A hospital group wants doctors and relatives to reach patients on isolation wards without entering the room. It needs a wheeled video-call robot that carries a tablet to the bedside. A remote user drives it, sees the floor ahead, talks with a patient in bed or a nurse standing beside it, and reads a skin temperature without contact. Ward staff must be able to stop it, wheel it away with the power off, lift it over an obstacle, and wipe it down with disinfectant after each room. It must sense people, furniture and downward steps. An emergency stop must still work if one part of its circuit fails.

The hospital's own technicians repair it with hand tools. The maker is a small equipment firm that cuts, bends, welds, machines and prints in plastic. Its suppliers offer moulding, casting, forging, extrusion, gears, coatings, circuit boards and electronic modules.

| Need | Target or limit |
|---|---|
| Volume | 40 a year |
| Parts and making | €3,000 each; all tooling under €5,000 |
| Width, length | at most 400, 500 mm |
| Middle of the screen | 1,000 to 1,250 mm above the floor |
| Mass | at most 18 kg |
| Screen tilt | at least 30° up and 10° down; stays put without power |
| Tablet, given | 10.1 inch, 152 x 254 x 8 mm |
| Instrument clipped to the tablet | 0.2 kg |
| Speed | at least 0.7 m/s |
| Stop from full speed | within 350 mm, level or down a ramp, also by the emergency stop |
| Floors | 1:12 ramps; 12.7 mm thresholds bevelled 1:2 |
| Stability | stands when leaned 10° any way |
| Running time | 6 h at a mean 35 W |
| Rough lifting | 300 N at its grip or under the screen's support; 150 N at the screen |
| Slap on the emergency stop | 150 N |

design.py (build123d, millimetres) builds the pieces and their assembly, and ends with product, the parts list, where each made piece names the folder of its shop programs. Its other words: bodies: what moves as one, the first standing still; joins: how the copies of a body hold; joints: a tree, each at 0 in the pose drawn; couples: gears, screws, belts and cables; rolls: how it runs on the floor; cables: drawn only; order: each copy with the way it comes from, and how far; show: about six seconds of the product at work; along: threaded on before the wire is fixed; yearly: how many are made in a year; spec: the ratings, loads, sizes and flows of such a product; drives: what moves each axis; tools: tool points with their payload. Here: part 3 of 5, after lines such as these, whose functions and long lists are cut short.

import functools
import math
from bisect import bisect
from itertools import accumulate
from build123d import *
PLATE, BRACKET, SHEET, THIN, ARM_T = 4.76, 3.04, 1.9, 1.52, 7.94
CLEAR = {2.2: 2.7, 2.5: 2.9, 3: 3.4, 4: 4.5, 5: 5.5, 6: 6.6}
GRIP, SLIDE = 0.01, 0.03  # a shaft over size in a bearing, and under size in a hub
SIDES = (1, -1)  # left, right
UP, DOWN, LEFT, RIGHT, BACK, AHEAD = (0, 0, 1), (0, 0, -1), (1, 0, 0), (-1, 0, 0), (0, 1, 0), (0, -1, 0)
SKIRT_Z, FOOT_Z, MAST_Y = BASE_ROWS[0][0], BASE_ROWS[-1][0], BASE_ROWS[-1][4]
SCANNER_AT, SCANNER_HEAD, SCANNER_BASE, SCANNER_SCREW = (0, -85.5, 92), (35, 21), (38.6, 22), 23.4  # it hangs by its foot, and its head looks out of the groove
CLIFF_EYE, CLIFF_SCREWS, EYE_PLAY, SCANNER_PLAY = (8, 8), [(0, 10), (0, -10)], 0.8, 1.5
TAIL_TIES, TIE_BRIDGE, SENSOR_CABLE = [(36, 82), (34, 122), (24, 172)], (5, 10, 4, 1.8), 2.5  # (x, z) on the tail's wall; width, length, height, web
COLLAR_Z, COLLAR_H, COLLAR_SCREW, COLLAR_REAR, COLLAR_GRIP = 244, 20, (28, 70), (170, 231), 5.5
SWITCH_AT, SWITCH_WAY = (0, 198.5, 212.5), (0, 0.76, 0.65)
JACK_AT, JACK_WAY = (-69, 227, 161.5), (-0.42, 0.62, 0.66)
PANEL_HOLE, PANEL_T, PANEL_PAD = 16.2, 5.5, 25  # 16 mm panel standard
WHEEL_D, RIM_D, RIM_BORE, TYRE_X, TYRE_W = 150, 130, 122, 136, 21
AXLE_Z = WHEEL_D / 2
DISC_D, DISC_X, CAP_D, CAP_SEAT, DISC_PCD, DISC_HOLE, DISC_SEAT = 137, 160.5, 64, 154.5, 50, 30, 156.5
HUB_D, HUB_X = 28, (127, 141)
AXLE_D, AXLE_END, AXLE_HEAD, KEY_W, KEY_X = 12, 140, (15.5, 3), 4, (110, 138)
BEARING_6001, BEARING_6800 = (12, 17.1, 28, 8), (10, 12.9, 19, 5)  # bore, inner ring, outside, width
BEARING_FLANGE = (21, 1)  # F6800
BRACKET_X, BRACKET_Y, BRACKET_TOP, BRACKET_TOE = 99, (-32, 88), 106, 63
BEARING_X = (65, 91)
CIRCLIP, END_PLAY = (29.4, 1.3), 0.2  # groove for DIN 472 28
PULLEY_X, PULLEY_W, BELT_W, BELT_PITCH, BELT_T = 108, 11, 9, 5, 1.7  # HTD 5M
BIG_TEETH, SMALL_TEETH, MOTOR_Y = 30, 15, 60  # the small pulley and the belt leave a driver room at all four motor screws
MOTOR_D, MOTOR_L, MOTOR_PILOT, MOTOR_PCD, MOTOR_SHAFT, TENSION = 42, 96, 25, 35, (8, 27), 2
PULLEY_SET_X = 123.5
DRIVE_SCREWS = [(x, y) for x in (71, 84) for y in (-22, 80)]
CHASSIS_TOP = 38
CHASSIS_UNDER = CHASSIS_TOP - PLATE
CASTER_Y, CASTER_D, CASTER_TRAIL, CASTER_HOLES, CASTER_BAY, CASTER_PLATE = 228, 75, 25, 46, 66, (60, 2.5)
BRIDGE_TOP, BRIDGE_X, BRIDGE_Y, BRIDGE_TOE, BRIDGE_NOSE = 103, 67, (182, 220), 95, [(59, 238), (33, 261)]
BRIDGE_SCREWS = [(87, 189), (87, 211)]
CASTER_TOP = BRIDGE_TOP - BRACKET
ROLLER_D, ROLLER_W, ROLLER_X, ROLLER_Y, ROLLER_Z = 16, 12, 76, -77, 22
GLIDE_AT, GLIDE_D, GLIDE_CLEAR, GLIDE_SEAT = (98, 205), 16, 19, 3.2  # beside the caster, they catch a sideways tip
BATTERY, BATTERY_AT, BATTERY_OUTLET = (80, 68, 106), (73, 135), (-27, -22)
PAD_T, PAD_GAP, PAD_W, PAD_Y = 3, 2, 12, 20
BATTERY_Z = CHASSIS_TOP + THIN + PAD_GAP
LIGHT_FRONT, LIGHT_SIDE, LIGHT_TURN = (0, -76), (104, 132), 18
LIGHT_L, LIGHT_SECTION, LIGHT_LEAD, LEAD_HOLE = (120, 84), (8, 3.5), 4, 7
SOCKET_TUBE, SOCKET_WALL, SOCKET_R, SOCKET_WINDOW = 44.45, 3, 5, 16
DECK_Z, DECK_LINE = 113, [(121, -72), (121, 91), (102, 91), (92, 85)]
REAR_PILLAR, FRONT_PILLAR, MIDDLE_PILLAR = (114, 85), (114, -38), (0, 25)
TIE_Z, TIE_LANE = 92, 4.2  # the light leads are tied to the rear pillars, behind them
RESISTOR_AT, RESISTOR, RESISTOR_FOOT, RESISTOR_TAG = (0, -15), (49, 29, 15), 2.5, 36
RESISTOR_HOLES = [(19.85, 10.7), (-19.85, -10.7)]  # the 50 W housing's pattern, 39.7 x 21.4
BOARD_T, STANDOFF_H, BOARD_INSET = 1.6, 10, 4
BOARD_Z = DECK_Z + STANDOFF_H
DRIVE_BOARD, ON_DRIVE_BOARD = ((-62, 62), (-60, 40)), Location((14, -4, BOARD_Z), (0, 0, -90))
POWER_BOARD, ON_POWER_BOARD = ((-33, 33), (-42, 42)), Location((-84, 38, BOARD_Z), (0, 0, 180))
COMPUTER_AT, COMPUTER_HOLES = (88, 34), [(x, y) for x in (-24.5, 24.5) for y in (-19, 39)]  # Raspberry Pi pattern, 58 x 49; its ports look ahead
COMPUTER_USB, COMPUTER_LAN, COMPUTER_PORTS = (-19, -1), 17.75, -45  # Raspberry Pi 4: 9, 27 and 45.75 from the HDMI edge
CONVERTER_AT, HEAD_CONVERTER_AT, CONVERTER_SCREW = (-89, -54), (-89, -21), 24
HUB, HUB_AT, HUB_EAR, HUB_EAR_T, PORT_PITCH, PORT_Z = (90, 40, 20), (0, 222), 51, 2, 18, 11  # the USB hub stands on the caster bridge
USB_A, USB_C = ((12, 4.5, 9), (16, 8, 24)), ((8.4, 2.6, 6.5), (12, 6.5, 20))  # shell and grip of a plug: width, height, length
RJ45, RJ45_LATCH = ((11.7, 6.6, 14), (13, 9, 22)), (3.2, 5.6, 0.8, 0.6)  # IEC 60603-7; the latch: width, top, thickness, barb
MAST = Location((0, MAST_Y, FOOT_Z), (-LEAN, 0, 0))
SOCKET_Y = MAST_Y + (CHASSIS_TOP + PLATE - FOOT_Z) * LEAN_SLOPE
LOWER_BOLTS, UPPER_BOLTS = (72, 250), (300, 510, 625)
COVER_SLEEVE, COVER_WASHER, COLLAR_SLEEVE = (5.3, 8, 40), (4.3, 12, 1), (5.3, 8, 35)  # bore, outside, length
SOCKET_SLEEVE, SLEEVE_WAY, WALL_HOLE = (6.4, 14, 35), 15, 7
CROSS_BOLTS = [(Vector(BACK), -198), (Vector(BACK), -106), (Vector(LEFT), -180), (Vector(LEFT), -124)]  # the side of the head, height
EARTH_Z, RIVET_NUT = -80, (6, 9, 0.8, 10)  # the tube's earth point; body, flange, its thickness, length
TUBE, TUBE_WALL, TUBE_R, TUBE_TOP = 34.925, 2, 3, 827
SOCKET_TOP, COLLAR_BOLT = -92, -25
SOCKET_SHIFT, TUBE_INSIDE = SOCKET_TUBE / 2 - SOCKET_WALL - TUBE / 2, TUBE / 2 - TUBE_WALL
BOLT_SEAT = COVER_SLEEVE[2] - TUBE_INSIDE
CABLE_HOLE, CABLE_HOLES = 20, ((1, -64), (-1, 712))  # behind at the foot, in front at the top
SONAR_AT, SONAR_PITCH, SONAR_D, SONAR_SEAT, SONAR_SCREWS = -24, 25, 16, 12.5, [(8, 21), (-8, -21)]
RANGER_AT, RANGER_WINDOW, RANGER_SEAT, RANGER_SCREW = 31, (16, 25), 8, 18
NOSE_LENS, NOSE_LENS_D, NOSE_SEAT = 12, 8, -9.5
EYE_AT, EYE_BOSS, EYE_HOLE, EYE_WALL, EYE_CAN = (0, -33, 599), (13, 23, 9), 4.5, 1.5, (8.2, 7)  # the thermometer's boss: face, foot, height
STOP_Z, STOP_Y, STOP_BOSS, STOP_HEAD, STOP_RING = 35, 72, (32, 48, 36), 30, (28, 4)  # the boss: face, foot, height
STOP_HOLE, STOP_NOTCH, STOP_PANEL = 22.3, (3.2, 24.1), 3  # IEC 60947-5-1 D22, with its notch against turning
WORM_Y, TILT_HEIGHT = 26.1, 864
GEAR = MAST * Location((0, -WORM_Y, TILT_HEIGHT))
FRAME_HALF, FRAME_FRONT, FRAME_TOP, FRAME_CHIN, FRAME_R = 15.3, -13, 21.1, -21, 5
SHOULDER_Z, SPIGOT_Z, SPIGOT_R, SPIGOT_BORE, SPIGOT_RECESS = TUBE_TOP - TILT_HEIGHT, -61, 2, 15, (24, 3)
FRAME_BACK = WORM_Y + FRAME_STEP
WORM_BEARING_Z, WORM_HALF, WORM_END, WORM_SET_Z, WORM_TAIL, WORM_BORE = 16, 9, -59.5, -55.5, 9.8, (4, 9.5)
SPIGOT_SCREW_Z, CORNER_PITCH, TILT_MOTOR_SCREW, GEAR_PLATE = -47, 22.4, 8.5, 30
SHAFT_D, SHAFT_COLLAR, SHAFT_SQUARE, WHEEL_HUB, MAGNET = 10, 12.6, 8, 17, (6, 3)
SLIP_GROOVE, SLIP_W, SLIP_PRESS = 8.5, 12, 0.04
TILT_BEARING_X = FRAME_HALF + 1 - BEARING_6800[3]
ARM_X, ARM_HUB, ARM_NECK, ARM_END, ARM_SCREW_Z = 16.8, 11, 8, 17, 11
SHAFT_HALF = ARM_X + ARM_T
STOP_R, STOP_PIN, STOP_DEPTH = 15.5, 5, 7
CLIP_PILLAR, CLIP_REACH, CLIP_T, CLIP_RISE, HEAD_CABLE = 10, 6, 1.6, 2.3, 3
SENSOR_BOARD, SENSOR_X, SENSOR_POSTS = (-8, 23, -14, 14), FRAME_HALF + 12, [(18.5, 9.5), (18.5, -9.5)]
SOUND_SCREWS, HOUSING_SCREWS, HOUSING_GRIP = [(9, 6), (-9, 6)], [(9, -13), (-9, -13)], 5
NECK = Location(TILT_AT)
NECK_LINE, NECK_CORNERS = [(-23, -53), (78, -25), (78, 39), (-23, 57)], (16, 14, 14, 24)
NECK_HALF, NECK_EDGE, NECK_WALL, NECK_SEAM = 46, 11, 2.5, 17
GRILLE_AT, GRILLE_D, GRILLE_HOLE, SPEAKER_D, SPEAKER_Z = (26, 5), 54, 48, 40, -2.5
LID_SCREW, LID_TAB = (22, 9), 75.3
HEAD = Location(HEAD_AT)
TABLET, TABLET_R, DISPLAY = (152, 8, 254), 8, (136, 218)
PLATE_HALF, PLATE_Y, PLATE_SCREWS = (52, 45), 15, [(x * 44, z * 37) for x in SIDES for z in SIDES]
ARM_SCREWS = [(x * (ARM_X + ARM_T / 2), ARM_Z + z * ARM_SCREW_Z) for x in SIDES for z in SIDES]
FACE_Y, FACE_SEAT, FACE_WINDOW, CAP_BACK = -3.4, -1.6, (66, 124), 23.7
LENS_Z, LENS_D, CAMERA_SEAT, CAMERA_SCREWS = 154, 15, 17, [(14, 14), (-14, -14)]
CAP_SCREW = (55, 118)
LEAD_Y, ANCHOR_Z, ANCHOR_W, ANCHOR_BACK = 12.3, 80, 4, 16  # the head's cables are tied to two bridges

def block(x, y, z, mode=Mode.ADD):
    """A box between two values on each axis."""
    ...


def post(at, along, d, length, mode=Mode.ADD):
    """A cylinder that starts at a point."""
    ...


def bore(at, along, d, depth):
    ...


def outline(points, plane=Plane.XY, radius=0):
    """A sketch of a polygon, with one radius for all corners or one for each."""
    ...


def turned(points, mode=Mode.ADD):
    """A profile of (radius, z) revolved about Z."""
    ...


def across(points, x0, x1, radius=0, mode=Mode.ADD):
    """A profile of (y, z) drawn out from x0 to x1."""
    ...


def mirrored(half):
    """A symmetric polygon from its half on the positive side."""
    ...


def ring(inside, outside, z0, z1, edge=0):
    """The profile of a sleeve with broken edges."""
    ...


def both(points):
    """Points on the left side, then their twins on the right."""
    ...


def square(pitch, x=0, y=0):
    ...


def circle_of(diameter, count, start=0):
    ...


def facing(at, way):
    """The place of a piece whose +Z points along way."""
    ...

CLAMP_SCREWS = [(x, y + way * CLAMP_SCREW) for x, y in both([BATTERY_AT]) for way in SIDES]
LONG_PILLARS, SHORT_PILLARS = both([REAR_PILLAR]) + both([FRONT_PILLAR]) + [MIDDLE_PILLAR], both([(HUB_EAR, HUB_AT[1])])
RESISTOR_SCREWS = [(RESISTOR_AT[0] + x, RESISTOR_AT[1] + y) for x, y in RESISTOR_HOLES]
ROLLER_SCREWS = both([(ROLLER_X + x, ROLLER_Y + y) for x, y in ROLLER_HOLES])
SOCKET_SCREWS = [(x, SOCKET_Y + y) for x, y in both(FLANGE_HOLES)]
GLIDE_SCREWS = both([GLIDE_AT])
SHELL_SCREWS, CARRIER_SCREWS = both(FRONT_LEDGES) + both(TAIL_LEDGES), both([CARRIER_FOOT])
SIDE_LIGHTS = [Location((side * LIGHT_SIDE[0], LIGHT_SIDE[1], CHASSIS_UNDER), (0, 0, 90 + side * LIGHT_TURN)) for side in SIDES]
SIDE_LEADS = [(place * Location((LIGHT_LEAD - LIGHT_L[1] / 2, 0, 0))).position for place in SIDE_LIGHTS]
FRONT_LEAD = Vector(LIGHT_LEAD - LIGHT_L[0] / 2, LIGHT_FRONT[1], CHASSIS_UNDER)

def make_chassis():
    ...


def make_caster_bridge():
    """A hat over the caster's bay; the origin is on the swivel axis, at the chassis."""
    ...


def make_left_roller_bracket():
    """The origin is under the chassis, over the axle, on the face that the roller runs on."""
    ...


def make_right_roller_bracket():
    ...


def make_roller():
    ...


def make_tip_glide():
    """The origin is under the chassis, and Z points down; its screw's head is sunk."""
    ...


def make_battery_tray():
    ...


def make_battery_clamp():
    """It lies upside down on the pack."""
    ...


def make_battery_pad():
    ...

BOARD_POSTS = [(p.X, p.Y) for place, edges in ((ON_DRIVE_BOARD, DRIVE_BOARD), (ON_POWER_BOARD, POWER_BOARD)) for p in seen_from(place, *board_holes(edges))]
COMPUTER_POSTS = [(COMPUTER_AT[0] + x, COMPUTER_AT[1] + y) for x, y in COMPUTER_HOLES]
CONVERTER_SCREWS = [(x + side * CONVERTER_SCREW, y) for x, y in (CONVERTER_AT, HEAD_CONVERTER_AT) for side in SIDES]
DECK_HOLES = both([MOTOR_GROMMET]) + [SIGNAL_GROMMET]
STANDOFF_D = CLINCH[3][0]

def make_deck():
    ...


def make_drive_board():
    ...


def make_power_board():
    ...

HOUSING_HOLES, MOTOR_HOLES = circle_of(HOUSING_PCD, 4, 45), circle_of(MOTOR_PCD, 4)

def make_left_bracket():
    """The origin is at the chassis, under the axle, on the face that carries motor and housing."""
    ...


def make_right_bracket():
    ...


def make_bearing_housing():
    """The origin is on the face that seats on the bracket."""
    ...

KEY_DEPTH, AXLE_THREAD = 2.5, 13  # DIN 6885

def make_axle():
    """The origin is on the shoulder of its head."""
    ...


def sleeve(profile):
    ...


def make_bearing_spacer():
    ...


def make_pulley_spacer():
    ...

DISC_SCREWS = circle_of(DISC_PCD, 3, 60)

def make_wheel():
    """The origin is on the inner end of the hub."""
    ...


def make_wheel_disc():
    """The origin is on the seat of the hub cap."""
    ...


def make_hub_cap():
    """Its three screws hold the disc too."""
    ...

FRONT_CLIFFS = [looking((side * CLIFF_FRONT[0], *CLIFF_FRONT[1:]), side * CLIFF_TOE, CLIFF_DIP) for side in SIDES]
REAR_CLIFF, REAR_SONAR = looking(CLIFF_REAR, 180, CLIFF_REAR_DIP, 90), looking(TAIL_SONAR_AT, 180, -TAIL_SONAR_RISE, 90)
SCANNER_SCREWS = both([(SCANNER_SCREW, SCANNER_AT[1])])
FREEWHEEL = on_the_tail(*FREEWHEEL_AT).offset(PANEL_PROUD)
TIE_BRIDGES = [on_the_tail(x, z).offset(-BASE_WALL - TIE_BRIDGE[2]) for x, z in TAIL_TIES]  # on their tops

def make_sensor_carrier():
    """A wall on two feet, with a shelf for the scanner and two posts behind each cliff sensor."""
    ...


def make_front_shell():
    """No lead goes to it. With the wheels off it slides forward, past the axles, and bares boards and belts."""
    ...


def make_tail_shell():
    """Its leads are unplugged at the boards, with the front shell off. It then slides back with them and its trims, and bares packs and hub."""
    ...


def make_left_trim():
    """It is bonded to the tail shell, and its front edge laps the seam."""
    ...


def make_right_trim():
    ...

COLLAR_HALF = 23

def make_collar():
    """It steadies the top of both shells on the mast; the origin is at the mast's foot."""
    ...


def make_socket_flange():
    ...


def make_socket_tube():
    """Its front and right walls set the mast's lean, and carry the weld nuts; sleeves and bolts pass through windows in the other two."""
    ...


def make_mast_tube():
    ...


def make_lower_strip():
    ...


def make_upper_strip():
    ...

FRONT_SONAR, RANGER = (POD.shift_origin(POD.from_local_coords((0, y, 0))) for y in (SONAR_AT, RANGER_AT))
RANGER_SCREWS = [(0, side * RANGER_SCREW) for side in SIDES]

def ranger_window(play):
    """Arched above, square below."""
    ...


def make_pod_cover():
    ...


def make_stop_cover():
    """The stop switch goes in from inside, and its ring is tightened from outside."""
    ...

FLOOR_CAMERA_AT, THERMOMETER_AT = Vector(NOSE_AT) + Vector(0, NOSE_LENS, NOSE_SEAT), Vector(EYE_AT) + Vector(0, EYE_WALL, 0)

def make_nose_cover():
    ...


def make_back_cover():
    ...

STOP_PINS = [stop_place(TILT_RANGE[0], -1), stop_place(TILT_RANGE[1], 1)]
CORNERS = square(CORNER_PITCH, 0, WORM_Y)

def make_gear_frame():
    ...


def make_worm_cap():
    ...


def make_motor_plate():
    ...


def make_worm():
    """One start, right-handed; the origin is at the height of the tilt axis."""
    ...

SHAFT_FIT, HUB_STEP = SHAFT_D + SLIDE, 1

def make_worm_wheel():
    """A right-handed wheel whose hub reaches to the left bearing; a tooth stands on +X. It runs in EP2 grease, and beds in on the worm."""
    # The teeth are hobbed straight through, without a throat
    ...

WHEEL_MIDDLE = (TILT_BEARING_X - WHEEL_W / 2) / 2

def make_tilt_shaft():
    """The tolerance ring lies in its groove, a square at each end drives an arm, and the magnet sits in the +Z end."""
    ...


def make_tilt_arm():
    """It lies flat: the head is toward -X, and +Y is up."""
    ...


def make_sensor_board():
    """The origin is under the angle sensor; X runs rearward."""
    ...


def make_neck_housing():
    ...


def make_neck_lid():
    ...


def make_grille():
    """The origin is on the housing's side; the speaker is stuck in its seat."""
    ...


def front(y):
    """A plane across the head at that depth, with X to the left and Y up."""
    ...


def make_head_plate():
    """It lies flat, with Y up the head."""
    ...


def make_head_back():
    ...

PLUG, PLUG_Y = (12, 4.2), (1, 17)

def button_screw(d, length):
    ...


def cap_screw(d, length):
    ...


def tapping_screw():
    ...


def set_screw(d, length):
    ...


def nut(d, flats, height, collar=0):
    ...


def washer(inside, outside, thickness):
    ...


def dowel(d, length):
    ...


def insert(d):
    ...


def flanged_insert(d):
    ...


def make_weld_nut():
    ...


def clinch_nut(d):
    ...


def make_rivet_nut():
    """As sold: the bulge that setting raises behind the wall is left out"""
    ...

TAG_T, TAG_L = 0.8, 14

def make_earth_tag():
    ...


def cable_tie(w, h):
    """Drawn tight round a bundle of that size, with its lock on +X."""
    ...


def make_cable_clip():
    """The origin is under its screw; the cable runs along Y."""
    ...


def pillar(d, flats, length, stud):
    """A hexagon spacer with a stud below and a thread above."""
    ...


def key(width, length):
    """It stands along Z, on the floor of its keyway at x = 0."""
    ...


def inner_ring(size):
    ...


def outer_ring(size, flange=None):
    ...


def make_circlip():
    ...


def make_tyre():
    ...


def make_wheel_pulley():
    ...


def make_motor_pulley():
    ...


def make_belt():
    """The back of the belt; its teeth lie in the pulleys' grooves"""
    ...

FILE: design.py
def make_wheel_motor():
    """Gearbox, motor and encoder; the origin is on the mounting face."""
    r = MOTOR_D / 2
    with BuildPart() as part:
        turned([(0, -MOTOR_L), (r - 4, -MOTOR_L), (r - 3, 1 - MOTOR_L), (r - 3, 12 - MOTOR_L), (r - 0.7, 12 - MOTOR_L), (r - 0.7, -33), (r, -33), (r, 0),
                (MOTOR_PILOT / 2, 0), (MOTOR_PILOT / 2, 2), (0, 2)])
        bore((0, 0, 2), DOWN, MOTOR_SHAFT[0] + 0.06, 14)
        block((r - 5, r + 6), (-7, 7), (2 - MOTOR_L, 10 - MOTOR_L))
        for x, y in MOTOR_HOLES:
            bore((x, y, 0), DOWN, 4, 9)
    return part.part


def flatted_shaft(d, length, flat):
    with BuildPart() as part:
        turned([(0, -8), (d / 2, -8), (d / 2, length - 0.4), (d / 2 - 0.4, length), (0, length)])
        block((d / 2 - flat, d), (-d, d), (3.5, length), Mode.SUBTRACT)
    return part.part


def make_tilt_motor():
    with BuildPart() as part:
        turned([(0, -66), (11.5, -66), (11.5, -54), (12.2, -54), (12.2, -23), (12.5, -23), (12.5, 0), (3.5, 0), (3.5, 2.5), (0, 2.5)])
        bore((0, 0, 2.5), DOWN, WORM_BORE[0] + 0.06, 11)
        block((-6, 6), (-3, 3), (-70, -66))
        for side in SIDES:
            bore((side * TILT_MOTOR_SCREW, 0, 0), DOWN, 3, 6)
    return part.part


def make_caster_plate():
    """The origin is on the floor under the swivel axis, as for the fork."""
    size, thickness = CASTER_PLATE
    with BuildPart() as part:
        with BuildSketch(Plane.XY.offset(CASTER_TOP)):
            RectangleRounded(size, size, 6)
            with Locations(square(CASTER_HOLES)):
                Circle(3, mode=Mode.SUBTRACT)
        extrude(amount=-thickness)
        turned([(0, CASTER_TOP - 1), (22, CASTER_TOP - 1), (22, 91), (6, 91), (6, 84.9), (12, 84.9), (12, 82), (0, 82)])
    return part.part


def make_caster_fork():
    axle = (CASTER_TRAIL, CASTER_D / 2)
    with BuildPart() as part:
        turned(ring(12.1, 46, 85, 90.95))
        for side in SIDES:
            leg = [(-17, 86), (axle[0] - 8, axle[1] - 9), (axle[0] + 11, axle[1] - 9), (17, 86)]
            across(leg, side * 14.25 - 1.25, side * 14.25 + 1.25, (0, 7, 7, 0))
            post((side * 15.5, *axle), (side, 0, 0), 10, 2.2)
        post((-15.5, *axle), LEFT, 8, 31)
    return part.part


def make_caster_wheel():
    with BuildPart() as part:
        revolve(outline(ring(8.1, CASTER_D, -12.5, 12.5), Plane.XZ, (0, 7, 7, 0)), Axis.Z)
        for side in SIDES:
            turned(ring(20, 56, side * 8, side * 13), Mode.SUBTRACT)
    return part.part


def make_shoulder_screw():
    with BuildPart() as part:
        turned([(0, -9.5), (2.5, -9.5), (2.5, 0), (3, 0), (3, ROLLER_W), (5, ROLLER_W), (5, ROLLER_W + 4.5), (0, ROLLER_W + 4.5)])
        with BuildSketch(Plane.XY.offset(ROLLER_W + 4.5)):
            RegularPolygon(1.5, 6, major_radius=False)
        extrude(amount=-2.5, mode=Mode.SUBTRACT)
    return part.part


def make_battery():
    with BuildPart() as part:
        Box(*BATTERY, align=(Align.CENTER, Align.CENTER, Align.MIN))
        fillet(part.edges(), 3)
        x, y = BATTERY_OUTLET
        block((x - 8, x + 8), (y - 6, y + 6), (BATTERY[2], BATTERY[2] + 6))
    return part.part


def make_resistor():
    length, width, height = RESISTOR
    with BuildPart() as part:
        across(mirrored([(height / 2, 0), (height / 2, height)]), -length / 2, length / 2, (0, 4, 4, 0))
        post((-RESISTOR_TAG, 0, height / 2), LEFT, 2.4, 2 * RESISTOR_TAG)
        for x, y in RESISTOR_HOLES:
            side = math.copysign(1, x)
            block((side * (length / 2 - 10), side * length / 2), (0, side * width / 2), (0, RESISTOR_FOOT))
            bore((x, y, 0), UP, 3.2, RESISTOR_FOOT)
    return part.part


# A port's plane lies on the socket's mouth and looks out of it.
HUB_PORTS = [Plane((k * PORT_PITCH, -HUB[1] / 2, PORT_Z), x_dir=LEFT, z_dir=AHEAD) for k in (1.5, 0.5, -0.5, -1.5)]  # floor camera, head camera, sound, tablet
HUB_LAN, HUB_SUPPLY = (Plane((side * HUB[0] / 2, 0, PORT_Z), x_dir=(0, side, 0), z_dir=(side, 0, 0)) for side in SIDES)
A_PORTS, C_PORTS = HUB_PORTS[:3], [HUB_PORTS[3], HUB_SUPPLY]
COMPUTER_PORT = Plane((COMPUTER_LAN, COMPUTER_PORTS, BOARD_T + 5.5), x_dir=LEFT, z_dir=AHEAD)


def plug_block(size, way, play=0):
    """It reaches from the socket's mouth outward (1) or inward (-1)."""
    w, h, length = size
    block((-w / 2 - play, w / 2 + play), (-h / 2 - play, h / 2 + play), (0, way * length))


def usb_socket(kind):
    """The room for a shell, which the socket's springs grip."""
    with BuildPart() as part:
        plug_block(kind[0], -1, -GRIP)
    return part.part


@functools.cache
def straight_plug(kind):
    with BuildPart() as part:
        plug_block(kind[1], 1)
        fillet(part.edges().filter_by(Axis.Z), 2)
        plug_block(kind[0], -1)
    return part.part


def lan_socket():
    width, top, _, barb = RJ45_LATCH
    with BuildPart() as part:
        plug_block(RJ45[0], -1, 0.1)
        for height, mouth in ((top, 0), (top + barb, -1.9)):
            block((-width / 2 - 0.1, width / 2 + 0.1), (0, height + 0.1), (-RJ45[0][2], mouth))
    return part.part


def make_lan_plug():
    (width, top, thick, barb), nose = RJ45_LATCH, -RJ45[0][2]
    with BuildPart() as part:
        add(straight_plug(RJ45))
        across([(0, nose), (top - thick, nose), (top, nose + 2), (top, -6), (top + barb, -2.5), (top + barb, -2), (top, -2), (top, 5), (top - thick, 5),
                (top - thick, nose + 2), (0, nose + 2)], -width / 2, width / 2)
    return part.part


def make_computer():
    with BuildPart() as part:
        with BuildSketch():
            RectangleRounded(56, 85, 3)
            with Locations(COMPUTER_HOLES):
                Circle(1.35, mode=Mode.SUBTRACT)
        extrude(amount=BOARD_T)
        ports = [((x - 7, x + 7), (COMPUTER_PORTS, -27.5), 16) for x in COMPUTER_USB] + [((COMPUTER_LAN - 8, COMPUTER_LAN + 8), (COMPUTER_PORTS, -23.5), 13.5)]
        for x, y, height in (*ports, ((22, 27), (-15, 35), 8.5), ((-8, 10), (2, 20), 8), ((-28, -20), (27, 35), 3.2), ((-28, -21), (13, 20), 3), ((-28, -21), (0, 7), 3)):
            block(x, y, (BOARD_T, BOARD_T + height))
        add(lan_socket().moved(Location(COMPUTER_PORT)), mode=Mode.SUBTRACT)
    return part.part


def make_converter():
    with BuildPart() as part:
        block((-CONVERTER_SCREW - 4, CONVERTER_SCREW + 4), (-6, 6), (0, 2))
        block((-19, 19), (-15, 15), (0, 16))
        for x in range(-15, 16, 5):
            block((x - 1, x + 1), (-15, 15), (13, 16), Mode.SUBTRACT)
        for side in SIDES:
            bore((side * CONVERTER_SCREW, 0, 0), UP, CLEAR[3], 2)
    return part.part


def module_board(size, z, holes, d=2.4):
    block((-size[0] / 2, size[0] / 2), (-size[1] / 2, size[1] / 2), (z, z + BOARD_T))
    for x, y in holes:
        bore((x, y, z), UP, d, BOARD_T)


def make_sonar():
    """Like the other sensors it looks along -Z, and the cover's face is at z = 0."""
    with BuildPart() as part:
        module_board((21, 47), SONAR_SEAT, SONAR_SCREWS)
        for side in SIDES:
            post((0, side * SONAR_PITCH / 2, 0.4), UP, SONAR_D - 0.5, SONAR_SEAT - 0.4)
            bore((0, side * SONAR_PITCH / 2, 0.4), UP, SONAR_D - 3, 0.6)
        block((-5, 5), (-4, 4), (SONAR_SEAT + BOARD_T, SONAR_SEAT + BOARD_T + 5))
    return part.part


def make_range_finder():
    points, radii = ranger_window(0.3)
    with BuildPart() as part:
        module_board((18, 2 * RANGER_SCREW + 6), RANGER_SEAT, RANGER_SCREWS)
        extrude(outline(points, Plane.XY.offset(0.4), radii), RANGER_SEAT - 0.4, dir=UP)
        block((-5, 5), (-4, 4), (RANGER_SEAT + BOARD_T, RANGER_SEAT + BOARD_T + 5))
    return part.part


def make_scanner():
    """The origin is on its foot, and its head hangs below."""
    (size, height), (head, reach) = SCANNER_BASE, SCANNER_HEAD
    with BuildPart() as part:
        with BuildSketch():
            SlotCenterToCenter(2 * SCANNER_SCREW, 7)
            with Locations(both([(SCANNER_SCREW, 0)])):
                Circle(1.25, mode=Mode.SUBTRACT)
        extrude(amount=-BOARD_T)
        with BuildSketch():
            RectangleRounded(size, size, 8)
        extrude(amount=-height)
        post((0, 0, -height), DOWN, head, reach)
        fillet(part.edges().group_by(Axis.Z)[0], 1)
    return part.part


def make_cliff_sensor():
    """The origin is on the front of its board."""
    with BuildPart() as part:
        module_board((10, 2 * CLIFF_SCREWS[0][1] + 6), 0, CLIFF_SCREWS)
        post((0, 0, 0), DOWN, *CLIFF_EYE)
        block((-4, 4), (-3, 3), (BOARD_T, BOARD_T + 5))
    return part.part


def light_strip(length):
    with BuildPart() as part:
        block((-length / 2, length / 2), (-LIGHT_SECTION[0] / 2, LIGHT_SECTION[0] / 2), (-LIGHT_SECTION[1], 0))
        fillet(part.edges().filter_by(Axis.X).group_by(Axis.Z)[0], 2)
    return part.part


def push_switch(height):
    with BuildPart() as part:
        revolve(outline([(0, -26), (7, -26), (7, -12), (8, -12), (8, 0), (10.5, 0), (10.5, 3), (9.5, 3), (9.5, height), (0, height)], Plane.XZ, (0,) * 8 + (2.5, 0)), Axis.Z)
    return part.part


def make_charge_socket():
    with BuildPart() as part:
        turned([(0, -18), (6, -18), (6, -12), (8, -12), (8, 0), (11, 0), (11, 1.5), (6.5, 1.5), (6.5, -6), (0, -6)])
        for x, y in circle_of(6, 3):
            post((x, y, -6), UP, 2, 5.5)
    return part.part


STOP_NECK, STOP_STEM, STOP_BODY = 4.5, (8, 12), 44


def make_stop_switch():
    """The origin is on the panel's face. A lug stands in the panel's notch, and the head screws on to the stem."""
    with BuildPart() as part:
        turned([(0, -22), (13, -22), (13, -STOP_PANEL), (11, -STOP_PANEL), (11, STOP_NECK), (STOP_STEM[0] / 2, STOP_NECK), (STOP_STEM[0] / 2, STOP_STEM[1]), (0, STOP_STEM[1])])
        block((-15, 15), (-10, 10), (-STOP_BODY, -22))
        block((-1.5, 1.5), (0, 12.7), (-STOP_PANEL, -0.5))
    return part.part


def make_stop_ring():
    with BuildPart() as part:
        turned(ring(22, STOP_RING[0], 0, STOP_RING[1]))
        with PolarLocations(STOP_RING[0] / 2, 4):
            Box(2, 3, 2 * STOP_RING[1], mode=Mode.SUBTRACT)
    return part.part


def make_stop_button():
    stem, top = STOP_STEM[0] / 2, STOP_STEM[1]
    with BuildPart() as part:
        profile = [(0, top), (stem, top), (stem, 6), (9, 6), (9, 8), (STOP_HEAD / 2, 8), (STOP_HEAD / 2, 17), (0, 18)]
        revolve(outline(profile, Plane.XZ, (0, 0, 0, 0, 0, 1, 4, 0)), Axis.Z)
    return part.part


def make_tolerance_ring():
    """A split band; its waves are left out"""
    with BuildPart() as part:
        turned(ring(SLIP_GROOVE - SLIP_PRESS, SHAFT_FIT + SLIP_PRESS, -SLIP_W / 2, SLIP_W / 2))
        block((0, SHAFT_D), (-0.5, 0.5), (-SLIP_W, SLIP_W), Mode.SUBTRACT)
    return part.part


def make_grommet():
    r = CABLE_HOLE / 2
    return sleeve([(r - 2, -TUBE_WALL - 1.2), (r + 1.5, -TUBE_WALL - 1.2), (r + 1.5, -TUBE_WALL), (r, -TUBE_WALL), (r, 0), (r + 1.5, 0), (r + 1.5, 1.2), (r - 2, 1.2)])


def make_cable_bush():
    r = LEAD_HOLE / 2
    return sleeve([(r - 1, 0.2 - PLATE), (r + 0.25, 0.2 - PLATE), (r + 0.25, 0), (r + 1.2, 0), (r + 1.2, 1.2), (r - 1, 1.2)])


def make_floor_camera():
    with BuildPart() as part:
        block((-7, 7), (-7, 7), (0, 7))
        post((0, 0, 0), DOWN, NOSE_LENS_D - 0.3, 5.5)
    return part.part


def make_thermometer():
    with BuildPart() as part:
        post((0, 0, 0), UP, *EYE_CAN)
        module_board((11, 11), EYE_CAN[1], [])
    return part.part


def make_head_camera():
    """The origin is on the back of its board; it looks along +Z."""
    with BuildPart() as part:
        module_board((32, 32), 0, CAMERA_SCREWS)
        block((-8, 8), (-8, 8), (BOARD_T, 9))
        post((0, 0, 9), UP, LENS_D - 0.6, CAMERA_SEAT - FACE_Y - 9.5)
        block((-5, 5), (-16, -11), (BOARD_T, 6))
    return part.part


def make_usb_hub():
    """Three USB-A ports and the tablet's USB-C port look ahead; Ethernet and the supply are at its ends."""
    with BuildPart() as part:
        Box(*HUB, align=(Align.CENTER, Align.CENTER, Align.MIN))
        fillet(part.edges().filter_by(Axis.Z), 3)
        block((-HUB_EAR - 5, HUB_EAR + 5), (-8, 8), (0, HUB_EAR_T))
        for side in SIDES:
            bore((side * HUB_EAR, 0, 0), UP, CLEAR[4], HUB_EAR_T)
        for room, ports in ((usb_socket(USB_A), A_PORTS), (usb_socket(USB_C), C_PORTS), (lan_socket(), [HUB_LAN])):
            add([room.moved(Location(port)) for port in ports], mode=Mode.SUBTRACT)
    return part.part


SOUND_RISE, SOUND_HALF, SOUND_Y, SPEAKER_SOCKET = 3, 20, (-11, 15), 15


def make_sound_module():
    """The origin is on the gear frame's back, between its screws. Its sockets are side-entry JST PH: four pins for USB, two for each speaker."""
    face = (SOUND_RISE + BOARD_T, SOUND_RISE + BOARD_T + 4.8)
    with BuildPart() as part:
        for x, _ in SOUND_SCREWS:
            post((x, 0, 0), UP, 6, SOUND_RISE)
        block((-SOUND_HALF, SOUND_HALF), SOUND_Y, (SOUND_RISE, face[0]))
        block((SOUND_HALF - 7.6, SOUND_HALF), (-5, 5), face)
        block((-4, 4), (-4, 4), (face[0], face[0] + 1.6))
        for side in SIDES:
            block((side * (SPEAKER_SOCKET - 3), side * (SPEAKER_SOCKET + 3)), (SOUND_Y[1] - 7.6, SOUND_Y[1]), face)
        for x, _ in SOUND_SCREWS:
            bore((x, 0, 0), UP, CLEAR[3], 6)
    return part.part


def make_speaker():
    r = SPEAKER_D / 2
    return sleeve([(0, -2), (r - 8, -2), (r - 2, 0), (r, 0), (r, -2), (11, -4.5), (11, -8), (0, -8)])

def make_tablet():
    w, t, h = TABLET
    with BuildPart() as part:
        extrude(outline(mirrored([(w / 2, -h / 2), (w / 2, h / 2)]), front(0), TABLET_R), t, dir=BACK)
        fillet(part.edges().group_by(Axis.Y)[-1], 2)
        block((-DISPLAY[0] / 2, DISPLAY[0] / 2), (0, 1), (-DISPLAY[1] / 2, DISPLAY[1] / 2), Mode.SUBTRACT)
        block((-4.2, 4.2), (2.7, 5.3), (-h / 2, 6.5 - h / 2), Mode.SUBTRACT)
        bore((14, 0, DISPLAY[1] / 2 + 7), BACK, 3, 0.5)
        with BuildSketch(front(0)):
            with Locations((0, -DISPLAY[1] / 2 - 9)):
                SlotOverall(18, 6)
        extrude(amount=-0.3, mode=Mode.SUBTRACT)
    return part.part


def make_display():
    with BuildPart() as part:
        block((-DISPLAY[0] / 2, DISPLAY[0] / 2), (0, 1), (-DISPLAY[1] / 2, DISPLAY[1] / 2))
    return part.part


def make_usb_plug():
    with BuildPart() as part:
        block((-PLUG[0] / 2, PLUG[0] / 2), PLUG_Y, (-PLUG[1], 0))
        block((-4.2, 4.2), (2.69, 5.31), (0, 6))  # the socket's springs grip the shell
    return part.part


# ================================================================ places
def spot(x, y, z):
    return Location((x, y, z))


def on_axle(side, x, y=0, up=0, turn=(0, 0)):
    """A place on a wheel's or a motor's axis: Z points outward, X up."""
    return Location(Plane((side * x, y, AXLE_Z + up), x_dir=UP, z_dir=(side, 0, 0))) * spot(*turn, 0)


def on_face(plane, x, y, z):
    return Location(plane) * spot(x, y, z)


ON_SHAFT = NECK * Location(Plane((0, 0, 0), x_dir=UP, z_dir=LEFT))
ON_WORM = GEAR * spot(0, WORM_Y, 0)
ON_SOUND = GEAR * Location(Plane((0, FRAME_BACK, SOUND_SCREWS[0][1]), x_dir=RIGHT, z_dir=BACK))
ON_HUB, ON_COMPUTER = spot(*HUB_AT, DECK_Z), spot(*COMPUTER_AT, BOARD_Z)
ON_LANS = [ON_HUB * Location(HUB_LAN), ON_COMPUTER * Location(COMPUTER_PORT)]
ON_CAMERA = HEAD * spot(0, CAMERA_SEAT, LENS_Z) * Location(Plane.XZ)
ON_STOP = MAST * Location(Plane((0, STOP_Y, STOP_Z), x_dir=RIGHT, z_dir=BACK))
ON_SWITCH, ON_JACK, ON_FREEWHEEL = facing(SWITCH_AT, SWITCH_WAY), facing(JACK_AT, JACK_WAY), Location(FREEWHEEL)
ON_GRILLES = [NECK * Location(Plane((side * NECK_HALF, *GRILLE_AT), x_dir=DOWN, z_dir=(side, 0, 0))) for side in SIDES]
ON_PACKS, PACK_PILLAR = [spot(x, y, BATTERY_Z) for x, y in both([BATTERY_AT])], BATTERY[2] + 2 * PAD_GAP
CLAMP_TOP = CHASSIS_TOP + THIN + PACK_PILLAR + SHEET
# The pads of a pack: two in the tray, one under the clamp, and one before each pillar.
PAD_BEDS = [*(spot(0, way * PAD_Y, -PAD_GAP) for way in SIDES), spot(0, 0, BATTERY[2] + PAD_GAP - PAD_T),
            *(Location(Plane((0, way * BATTERY[1] / 2, BATTERY[2] / 2), x_dir=UP, z_dir=(0, way, 0))) for way in SIDES)]
ON_CROSS_BOLTS = [MAST * facing((0, 0, z), way) for way, z in CROSS_BOLTS]
CROSS_SEAT = SOCKET_SLEEVE[2] - TUBE_INSIDE
ON_COLLAR = [spot(x, y, COLLAR_Z) for x, y in both([COLLAR_SCREW])] + [facing((0, *COLLAR_REAR), BACK)]
CLIFFS = [*FRONT_CLIFFS, REAR_CLIFF]
ON_SONARS = [MAST * Location(FRONT_SONAR), Location(REAR_SONAR)]
DECK_TOP, TILT_MOTOR_Z, ARM_MIDDLE = DECK_Z + SHEET, SPIGOT_Z - SHEET, ARM_X + ARM_T / 2
CAP_SCREWS = both([CAP_SCREW]) + both([(CAP_SCREW[0], -CAP_SCREW[1])])
COVER_BOLTS = LOWER_BOLTS + UPPER_BOLTS
ON_EARTH = MAST * Location(Plane((-TUBE / 2, 0, EARTH_Z), x_dir=AHEAD, z_dir=RIGHT))
ON_CLIPS = [GEAR * Location((x, y, FRAME_TOP + SHEET), (0, 0, 0 if x > 0 else 180)) for x, y in CORNERS if y > WORM_Y]
PILLAR_TIE, TIE_SHIFT, HEAD_TIE = (8.1, 8.4), 0.7, (ANCHOR_W, ANCHOR_BACK - LEAD_Y + HEAD_CABLE / 2)
TAIL_TIE = (TIE_BRIDGE[0], TIE_BRIDGE[3] + SENSOR_CABLE)

if __name__ == "__main__":
    m3x6, m3x8, m3x10, m4x8, m4x10, m5x8 = button_screw(3, 6), button_screw(3, 8), cap_screw(3, 10), button_screw(4, 8), button_screw(4, 10), button_screw(5, 8)
    tapper, washer_4, washer_6, panel_nut = tapping_screw(), washer(4.3, 9, 0.8), washer(6.4, 12, 1.6), nut(16, 19, 3)
    axle_inner, axle_outer, small_inner = inner_ring(BEARING_6001), outer_ring(BEARING_6001), inner_ring(BEARING_6800)
    flanged_outer = outer_ring(BEARING_6800, BEARING_FLANGE)
    sonar, lower_strip, upper_strip, tilt_arm, grille = make_sonar(), make_lower_strip(), make_upper_strip(), make_tilt_arm(), make_grille()
    assembly = Compound(children=[
        spot(0, 0, CHASSIS_UNDER) * make_chassis(),  # Chassis-1
        spot(0, SOCKET_Y, CHASSIS_TOP) * make_socket_flange(),  # Socket flange-1
        MAST * spot(SOCKET_SHIFT, SOCKET_SHIFT, 0) * make_socket_tube(),  # Socket tube-1
        *[place * facing((0, 0, -TUBE / 2 - SOCKET_WALL), DOWN) * make_weld_nut() for place in ON_CROSS_BOLTS],  # Cross bolt nut
        *[facing((x, y, CHASSIS_UNDER), DOWN) * clinch_nut(6) for x, y in SOCKET_SCREWS],  # Socket nut
        *[spot(x, y, CHASSIS_TOP + PLATE) * washer_6 for x, y in SOCKET_SCREWS],  # Socket washer
        *[spot(x, y, CHASSIS_TOP + PLATE + 1.6) * cap_screw(6, 16) for x, y in SOCKET_SCREWS],  # Socket screw with thread lock
        *[spot(x, y, CHASSIS_TOP) * make_battery_tray() for x, y in both([BATTERY_AT])],  # Battery tray
        *[spot(x, y, CHASSIS_TOP + THIN) * pillar(4, 7, PACK_PILLAR, 6) for x, y in CLAMP_SCREWS],  # Clamp pillar
        *[place * make_battery() for place in ON_PACKS],  # Battery
        *[Location((x, y, CLAMP_TOP), (180, 0, 0)) * make_battery_clamp() for x, y in both([BATTERY_AT])],  # Battery clamp
        *[place * bed * make_battery_pad() for place in ON_PACKS for bed in PAD_BEDS],  # Battery pad
        *[spot(x, y, CLAMP_TOP) * m4x8 for x, y in CLAMP_SCREWS],  # Clamp screw with thread lock
        spot(*RESISTOR_AT, CHASSIS_TOP) * make_resistor(),  # Braking resistor-1
        *[spot(x, y, CHASSIS_TOP + RESISTOR_FOOT) * m3x8 for x, y in RESISTOR_SCREWS],  # Resistor screw with thread lock
        spot(0, CASTER_Y, CHASSIS_TOP) * make_caster_bridge(),  # Caster bridge-1
        *[spot(x, y, CHASSIS_TOP + BRACKET) * m4x8 for x, y in both(BRIDGE_SCREWS)],  # Bridge screw with thread lock
        *[spot(x, y, BRIDGE_TOP) * clinch_nut(5) for x, y in square(CASTER_HOLES, 0, CASTER_Y)],  # Caster nut
        *[facing((x, y, CASTER_TOP), DOWN) * clinch_nut(4) for x, y in SHORT_PILLARS],  # Pillar nut
        spot(0, CASTER_Y, 0) * make_caster_plate(),  # Caster plate-1
        spot(0, CASTER_Y, 0) * make_caster_fork(),  # Caster fork-1
        facing((0, CASTER_Y + CASTER_TRAIL, CASTER_D / 2), LEFT) * make_caster_wheel(),  # Caster wheel-1
        *[facing((x, y, CASTER_TOP - CASTER_PLATE[1]), DOWN) * m5x8 for x, y in square(CASTER_HOLES, 0, CASTER_Y)],  # Caster screw with thread lock
        spot(ROLLER_X, ROLLER_Y, CHASSIS_UNDER) * make_left_roller_bracket(),  # Left roller bracket-1
        spot(-ROLLER_X, ROLLER_Y, CHASSIS_UNDER) * make_right_roller_bracket(),  # Right roller bracket-1
        *[facing((side * (ROLLER_X - 0.3), ROLLER_Y, ROLLER_Z), (-side, 0, 0)) * make_roller() for side in SIDES],  # Anti-tip roller
        *[facing((side * ROLLER_X, ROLLER_Y, ROLLER_Z), (-side, 0, 0)) * make_shoulder_screw() for side in SIDES],  # Roller axle
        *[facing((side * (ROLLER_X + BRACKET), ROLLER_Y, ROLLER_Z), (side, 0, 0)) * nut(5, 8, 4.7, 1.5) for side in SIDES],  # Roller nut
        *[facing((x, y, CHASSIS_UNDER - BRACKET), DOWN) * m4x8 for x, y in ROLLER_SCREWS],  # Roller bracket screw with thread lock
        *[facing((x, y, CHASSIS_UNDER), DOWN) * make_tip_glide() for x, y in GLIDE_SCREWS],  # Tip glide
        *[facing((x, y, CHASSIS_UNDER - GLIDE_SEAT), DOWN) * m4x8 for x, y in GLIDE_SCREWS],  # Glide screw with thread lock
        spot(*LIGHT_FRONT, CHASSIS_UNDER) * light_strip(LIGHT_L[0]),  # Front light-1
        *[place * light_strip(LIGHT_L[1]) for place in SIDE_LIGHTS],  # Side light
        *[spot(p.X, p.Y, CHASSIS_TOP) * make_cable_bush() for p in (*SIDE_LEADS, FRONT_LEAD)],  # Cable bush

        spot(BRACKET_X, 0, CHASSIS_TOP) * make_left_bracket(),  # Left drive bracket-1
        spot(-BRACKET_X, 0, CHASSIS_TOP) * make_right_bracket(),  # Right drive bracket-1
        *[spot(x, y, CHASSIS_TOP + BRACKET) * clinch_nut(5) for x, y in both(DRIVE_SCREWS)],  # Drive bracket nut
        *[facing((x, y, CHASSIS_UNDER), DOWN) * button_screw(5, 10) for x, y in both(DRIVE_SCREWS)],  # Drive bracket screw with thread lock
        *[on_axle(side, BRACKET_X) * make_bearing_housing() for side in SIDES],  # Bearing housing
        *[on_axle(side, BRACKET_X + BRACKET, turn=p) * m4x10 for side in SIDES for p in HOUSING_HOLES],  # Bearing housing screw with thread lock
        *[on_axle(side, x) * axle_outer for side in SIDES for x in BEARING_X],  # Axle bearing outer ring
        *[on_axle(side, x) * axle_inner for side in SIDES for x in BEARING_X],  # Axle bearing inner ring
        *[on_axle(side, BEARING_X[0] - END_PLAY - 1.2) * make_circlip() for side in SIDES],  # Circlip
        *[on_axle(side, BEARING_X[0]) * make_axle() for side in SIDES],  # Axle
        *[on_axle(side, BEARING_X[0] + BEARING_6001[3]) * make_bearing_spacer() for side in SIDES],  # Bearing spacer
        *[on_axle(side, BRACKET_X) * make_pulley_spacer() for side in SIDES],  # Pulley spacer
        *[on_axle(side, sum(KEY_X) / 2, up=AXLE_D / 2 - KEY_DEPTH) * key(KEY_W, KEY_X[1] - KEY_X[0]) for side in SIDES],  # Axle key
        *[on_axle(side, PULLEY_X) * make_wheel_pulley() for side in SIDES],  # Wheel pulley
        *[on_axle(side, BRACKET_X, MOTOR_Y) * make_wheel_motor() for side in SIDES],  # Wheel motor
        *[on_axle(side, BRACKET_X, MOTOR_Y) * flatted_shaft(*MOTOR_SHAFT, 0.5) for side in SIDES],  # Wheel motor shaft
        *[on_axle(side, BRACKET_X + BRACKET, MOTOR_Y, turn=p) * washer_4 for side in SIDES for p in MOTOR_HOLES],  # Motor washer
        *[on_axle(side, BRACKET_X + BRACKET + 0.8, MOTOR_Y, turn=p) * m4x10 for side in SIDES for p in MOTOR_HOLES],  # Wheel motor screw with thread lock
        *[on_axle(side, PULLEY_X, MOTOR_Y) * make_motor_pulley() for side in SIDES],  # Motor pulley
        *[spot(side * PULLEY_SET_X, MOTOR_Y, AXLE_Z + MOTOR_SHAFT[0] / 2 + 5.5) * set_screw(4, 6) for side in SIDES],  # Pulley set screw with thread lock
        *[Location(Plane((side * (PULLEY_X + PULLEY_W / 2), 0, AXLE_Z), x_dir=DOWN, z_dir=LEFT)) * make_belt() for side in SIDES],  # Belt
        *[on_axle(side, HUB_X[0]) * make_wheel() for side in SIDES],  # Wheel
        *[on_axle(side, TYRE_X) * make_tyre() for side in SIDES],  # Tyre
        *[on_axle(side, HUB_X[1]) * washer(5.3, 20, 1.5) for side in SIDES],  # Axle washer
        *[on_axle(side, HUB_X[1] + 1.5) * button_screw(5, 12) for side in SIDES],  # Axle screw with thread lock
        *[on_axle(side, CAP_SEAT) * make_wheel_disc() for side in SIDES],  # Wheel disc
        *[on_axle(side, DISC_SEAT, turn=p) * cap_screw(3, 20) for side in SIDES for p in DISC_SCREWS],  # Disc screw with thread lock
        *[on_axle(side, CAP_SEAT) * make_hub_cap() for side in SIDES],  # Hub cap

        *[spot(x, y, CHASSIS_TOP) * pillar(4, 7, DECK_Z - CHASSIS_TOP, 6) for x, y in LONG_PILLARS],  # Long pillar
        *[spot(x, y, BRIDGE_TOP) * pillar(4, 7, DECK_Z - BRIDGE_TOP, 6) for x, y in SHORT_PILLARS],  # Short pillar
        *[Location((x, y + TIE_SHIFT, TIE_Z), (0, 0, 180 if x > 0 else 0)) * cable_tie(*PILLAR_TIE) for x, y in both([REAR_PILLAR])],  # Pillar cable tie
        spot(0, 0, DECK_Z) * make_deck(),  # Deck-1
        *[spot(x, y, DECK_TOP) * make_grommet() for x, y in DECK_HOLES],  # Deck grommet
        *[facing((x, y, DECK_Z), DOWN) * clinch_nut(3) for x, y in CONVERTER_SCREWS],  # Converter nut
        *[spot(x, y, DECK_TOP) * m4x8 for x, y in LONG_PILLARS],  # Deck screw
        *[spot(x, y, DECK_Z) * washer(3, STANDOFF_D, STANDOFF_H) for x, y in BOARD_POSTS],  # Board standoff
        *[spot(x, y, DECK_Z) * washer(2.5, STANDOFF_D, STANDOFF_H) for x, y in COMPUTER_POSTS],  # Computer standoff
        ON_DRIVE_BOARD * make_drive_board(),  # Drive board-1
        ON_POWER_BOARD * make_power_board(),  # Power board-1
        *[spot(x, y, BOARD_Z + BOARD_T) * m3x6 for x, y in BOARD_POSTS],  # Board screw
        ON_COMPUTER * make_computer(),  # Computer-1
        *[spot(x, y, BOARD_Z + BOARD_T) * cap_screw(2.5, 6) for x, y in COMPUTER_POSTS],  # Computer screw
        spot(*CONVERTER_AT, DECK_TOP) * make_converter(),  # Converter-1
        spot(*HEAD_CONVERTER_AT, DECK_TOP) * make_converter(),  # Head converter-1
        *[spot(x, y, DECK_TOP + 2) * m3x6 for x, y in CONVERTER_SCREWS],  # Converter screw
        ON_HUB * make_usb_hub(),  # USB hub-1
        *[spot(x, y, DECK_Z + HUB_EAR_T) * m4x8 for x, y in SHORT_PILLARS],  # Hub screw
        *[ON_HUB * Location(port) * straight_plug(USB_A) for port in A_PORTS],  # USB-A plug
        *[ON_HUB * Location(port) * straight_plug(USB_C) for port in C_PORTS],  # USB-C plug
        *[place * make_lan_plug() for place in ON_LANS],  # Ethernet plug

        MAST * make_mast_tube(),  # Mast tube-1
        *[MAST * facing((0, way * TUBE / 2, z), (0, way, 0)) * make_grommet() for way, z in CABLE_HOLES],  # Grommet
        *[place * spot(0, 0, -TUBE_INSIDE) * washer(*SOCKET_SLEEVE) for place in ON_CROSS_BOLTS],  # Socket sleeve
        MAST * facing((-COLLAR_SLEEVE[2] / 2, 0, COLLAR_BOLT), LEFT) * washer(*COLLAR_SLEEVE),  # Collar sleeve-1
        *[MAST * facing((0, -TUBE_INSIDE, z), BACK) * washer(*COVER_SLEEVE) for z in COVER_BOLTS],  # Cover sleeve
        ON_EARTH * make_rivet_nut(),  # Earth nut-1
        ON_EARTH * spot(0, 0, RIVET_NUT[2]) * make_earth_tag(),  # Earth tag-1
        ON_EARTH * spot(0, 0, RIVET_NUT[2] + TAG_T) * m4x10,  # Earth screw-1
        *[place * spot(0, 0, CROSS_SEAT) * washer_6 for place in ON_CROSS_BOLTS],  # Cross bolt washer
        *[place * spot(0, 0, CROSS_SEAT + 1.6) * cap_screw(6, 50) for place in ON_CROSS_BOLTS],  # Cross bolt with thread lock
        spot(0, MAST_Y, FOOT_Z) * make_collar(),  # Collar-1
        *[MAST * facing((side * COLLAR_HALF, 0, COLLAR_BOLT), (side, 0, 0)) * washer_4 for side in SIDES],  # Collar washer
        MAST * facing((COLLAR_HALF + 0.8, 0, COLLAR_BOLT), LEFT) * cap_screw(4, 55),  # Collar bolt-1
        MAST * facing((-COLLAR_HALF - 0.8, 0, COLLAR_BOLT), RIGHT) * nut(4, 7, 3.2, 1.8),  # Collar nut-1
        *[place * flanged_insert(3) for place in ON_COLLAR],  # Collar insert

        Location() * make_front_shell(),  # Front shell-1
        Location() * make_tail_shell(),  # Tail shell-1
        Location() * make_left_trim(),  # Left trim-1
        Location() * make_right_trim(),  # Right trim-1
        *[facing((x, y, CHASSIS_TOP), DOWN) * flanged_insert(4) for x, y in SHELL_SCREWS],  # Shell insert
        *[facing((x, y, CHASSIS_UNDER), DOWN) * m4x10 for x, y in SHELL_SCREWS],  # Shell screw
        *[place * spot(0, 0, COLLAR_GRIP) * washer(3.2, 7, 0.5) for place in ON_COLLAR],  # Shell washer
        *[place * spot(0, 0, COLLAR_GRIP + 0.5) * cap_screw(3, 12) for place in ON_COLLAR],  # Collar screw
        Location() * make_sensor_carrier(),  # Sensor carrier-1
        *[facing((x, y, CHASSIS_TOP), DOWN) * flanged_insert(4) for x, y in CARRIER_SCREWS],  # Carrier insert
        *[facing((x, y, CHASSIS_UNDER), DOWN) * m4x10 for x, y in CARRIER_SCREWS],  # Carrier screw with thread lock
        spot(*SCANNER_AT) * make_scanner(),  # Laser scanner-1
        *[facing((x, y, SCANNER_AT[2] - BOARD_T), DOWN) * tapper for x, y in SCANNER_SCREWS],  # Scanner screw
        *[Location(plane) * make_cliff_sensor() for plane in CLIFFS],  # Cliff sensor
        *[Location(plane) * facing((x, y, 0), DOWN) * tapper for plane in FRONT_CLIFFS for x, y in CLIFF_SCREWS],  # Cliff sensor screw
        *[on_face(REAR_CLIFF, x, y, BOARD_T) * tapper for x, y in CLIFF_SCREWS],  # Cliff sensor screw
        *[Location(plane) * Location((0, 0, TIE_BRIDGE[3] - TAIL_TIE[1] / 2), (90, 0, 0)) * cable_tie(*TAIL_TIE) for plane in TIE_BRIDGES],  # Tail cable tie
        ON_SWITCH * push_switch(10),  # Main switch-1
        ON_FREEWHEEL * push_switch(6),  # Freewheel switch-1
        ON_JACK * make_charge_socket(),  # Charge socket-1
        *[place * spot(0, 0, -PANEL_T - 3) * panel_nut for place in (ON_SWITCH, ON_JACK, ON_FREEWHEEL)],  # Panel nut

        MAST * make_pod_cover(),  # Pod cover-1
        MAST * make_stop_cover(),  # Lower back cover-1
        MAST * make_nose_cover(),  # Upper front cover-1
        MAST * make_back_cover(),  # Upper back cover-1
        *[MAST * facing((0, -TUBE / 2, z), BACK) * flanged_insert(4) for z in COVER_BOLTS],  # Cover insert
        *[MAST * facing((0, BOLT_SEAT, z), BACK) * washer(*COVER_WASHER) for z in COVER_BOLTS],  # Cover washer
        *[MAST * facing((0, BOLT_SEAT + COVER_WASHER[2], z), BACK) * cap_screw(4, 50) for z in COVER_BOLTS],  # Cover screw with thread lock
        *[MAST * Rotation(0, 0, turn) * lower_strip for turn in (0, 180)],  # Lower seam strip
        *[MAST * Rotation(0, 0, turn) * upper_strip for turn in (0, 180)],  # Upper seam strip
        *[place * sonar for place in ON_SONARS],  # Sonar
        *[place * spot(x, y, SONAR_SEAT + BOARD_T) * tapper for place in ON_SONARS for x, y in SONAR_SCREWS],  # Sonar screw
        MAST * Location(RANGER) * make_range_finder(),  # Range finder-1
        *[MAST * on_face(RANGER, x, y, RANGER_SEAT + BOARD_T) * tapper for x, y in RANGER_SCREWS],  # Range finder screw
        ON_STOP * make_stop_switch(),  # Stop switch-1
        ON_STOP * make_stop_button(),  # Emergency stop button-1
        ON_STOP * make_stop_ring(),  # Stop switch nut-1
        MAST * Location(FLOOR_CAMERA_AT) * make_floor_camera(),  # Floor camera-1
        MAST * facing(THERMOMETER_AT, BACK) * make_thermometer(),  # Thermometer-1

        GEAR * make_gear_frame(),  # Gear frame-1
        *[GEAR * facing((side * TUBE / 2, WORM_Y, SPIGOT_SCREW_Z), (side, 0, 0)) * m4x8 for side in SIDES],  # Spigot screw with thread lock
        ON_WORM * make_worm(),  # Worm-1
        ON_WORM * spot(0, 0, WORM_BEARING_Z) * flanged_outer,  # Upper worm bearing outer ring-1
        ON_WORM * spot(0, 0, WORM_BEARING_Z) * small_inner,  # Upper worm bearing inner ring-1
        ON_WORM * facing((0, 0, -WORM_BEARING_Z), DOWN) * outer_ring(BEARING_6800),  # Lower worm bearing outer ring-1
        ON_WORM * facing((0, 0, -WORM_BEARING_Z), DOWN) * small_inner,  # Lower worm bearing inner ring-1
        ON_WORM * spot(0, 0, FRAME_TOP) * make_worm_cap(),  # Worm cap-1
        *[GEAR * spot(x, y, FRAME_TOP + SHEET) * m3x8 for x, y in CORNERS if y < WORM_Y],  # Worm cap screw with thread lock
        *[place * pillar(3, 5, CLIP_PILLAR, 6) for place in ON_CLIPS],  # Clip pillar
        *[place * spot(0, 0, CLIP_PILLAR) * make_cable_clip() for place in ON_CLIPS],  # Cable clip
        *[place * spot(0, 0, CLIP_PILLAR + CLIP_T) * m3x6 for place in ON_CLIPS],  # Clip screw
        ON_WORM * spot(0, 0, TILT_MOTOR_Z) * make_motor_plate(),  # Motor plate-1
        *[GEAR * facing((x, y, TILT_MOTOR_Z), DOWN) * m3x8 for x, y in CORNERS],  # Motor plate screw with thread lock
        ON_WORM * spot(0, 0, TILT_MOTOR_Z) * make_tilt_motor(),  # Tilt motor-1
        ON_WORM * Location((0, 0, TILT_MOTOR_Z), (0, 0, 90)) * flatted_shaft(WORM_BORE[0], 11.5, 0.5),  # Tilt motor shaft-1
        *[ON_WORM * spot(side * TILT_MOTOR_SCREW, 0, SPIGOT_Z) * m3x6 for side in SIDES],  # Tilt motor screw with thread lock
        ON_WORM * facing((0, WORM_BORE[0] / 2 + 3.5, WORM_SET_Z), BACK) * set_screw(3, 4),  # Worm set screw with thread lock-1
        ON_SHAFT * make_tilt_shaft(),  # Tilt shaft-1
        ON_SHAFT * make_worm_wheel(),  # Worm wheel-1
        ON_SHAFT * spot(0, 0, WHEEL_MIDDLE) * make_tolerance_ring(),  # Tolerance ring-1
        ON_SHAFT * spot(0, 0, SHAFT_HALF - MAGNET[1]) * washer(0, *MAGNET),  # Magnet-1
        *[NECK * facing((side * TILT_BEARING_X, 0, 0), (side, 0, 0)) * flanged_outer for side in SIDES],  # Tilt bearing outer ring
        *[NECK * facing((side * TILT_BEARING_X, 0, 0), (side, 0, 0)) * small_inner for side in SIDES],  # Tilt bearing inner ring
        *[NECK * facing((side * ARM_X, 0, 0), (-side, 0, 0)) * washer(10.1, 16, 0.5) for side in SIDES],  # Arm shim
        *[NECK * Location(Plane.YZ.offset(side * ARM_MIDDLE - ARM_T / 2)) * tilt_arm for side in SIDES],  # Tilt arm
        *[NECK * facing((side * ARM_MIDDLE, (SHAFT_SQUARE - SLIDE) / 2 + 6, 0), BACK) * set_screw(4, 6) for side in SIDES],  # Arm set screw with thread lock
        *[GEAR * facing((side * (FRAME_HALF - STOP_DEPTH), y, z), (side, 0, 0)) * dowel(STOP_PIN, 16) for side in SIDES for y, z in STOP_PINS],  # Stop pin
        *[GEAR * facing((FRAME_HALF, y, z), LEFT) * pillar(3, 5, SENSOR_X - FRAME_HALF, 4) for y, z in SENSOR_POSTS],  # Sensor pillar
        GEAR * Location(Plane((SENSOR_X + BOARD_T, 0, 0), x_dir=BACK, z_dir=RIGHT)) * make_sensor_board(),  # Tilt encoder board-1
        *[GEAR * facing((SENSOR_X + BOARD_T, y, z), LEFT) * m3x6 for y, z in SENSOR_POSTS],  # Encoder board screw
        ON_SOUND * make_sound_module(),  # Sound module-1
        *[ON_SOUND * spot(x, 0, SOUND_RISE + BOARD_T) * m3x10 for x, _ in SOUND_SCREWS],  # Sound module screw
        NECK * make_neck_housing(),  # Neck housing-1
        *[GEAR * facing((x, FRAME_BACK + HOUSING_GRIP, z), BACK) * m3x10 for x, z in HOUSING_SCREWS],  # Neck screw
        NECK * make_neck_lid(),  # Neck lid-1
        *[NECK * facing((x, LID_TAB, z), BACK) * insert(3) for x, z in both([LID_SCREW])],  # Lid insert
        *[NECK * facing((x, NECK_LINE[1][0], z), BACK) * m3x6 for x, z in both([LID_SCREW])],  # Lid screw
        *[place * grille for place in ON_GRILLES],  # Speaker grille

        *[place * spot(0, 0, SPEAKER_Z) * make_speaker() for place in ON_GRILLES],  # Speaker

        HEAD * spot(0, PLATE_Y + SHEET, 0) * Location(Plane.XZ) * make_head_plate(),  # Head plate-1
        *[HEAD * facing((x, PLATE_Y, z), AHEAD) * m4x10 for x, z in ARM_SCREWS],  # Arm screw with thread lock
        HEAD * make_head_back(),  # Head back-1
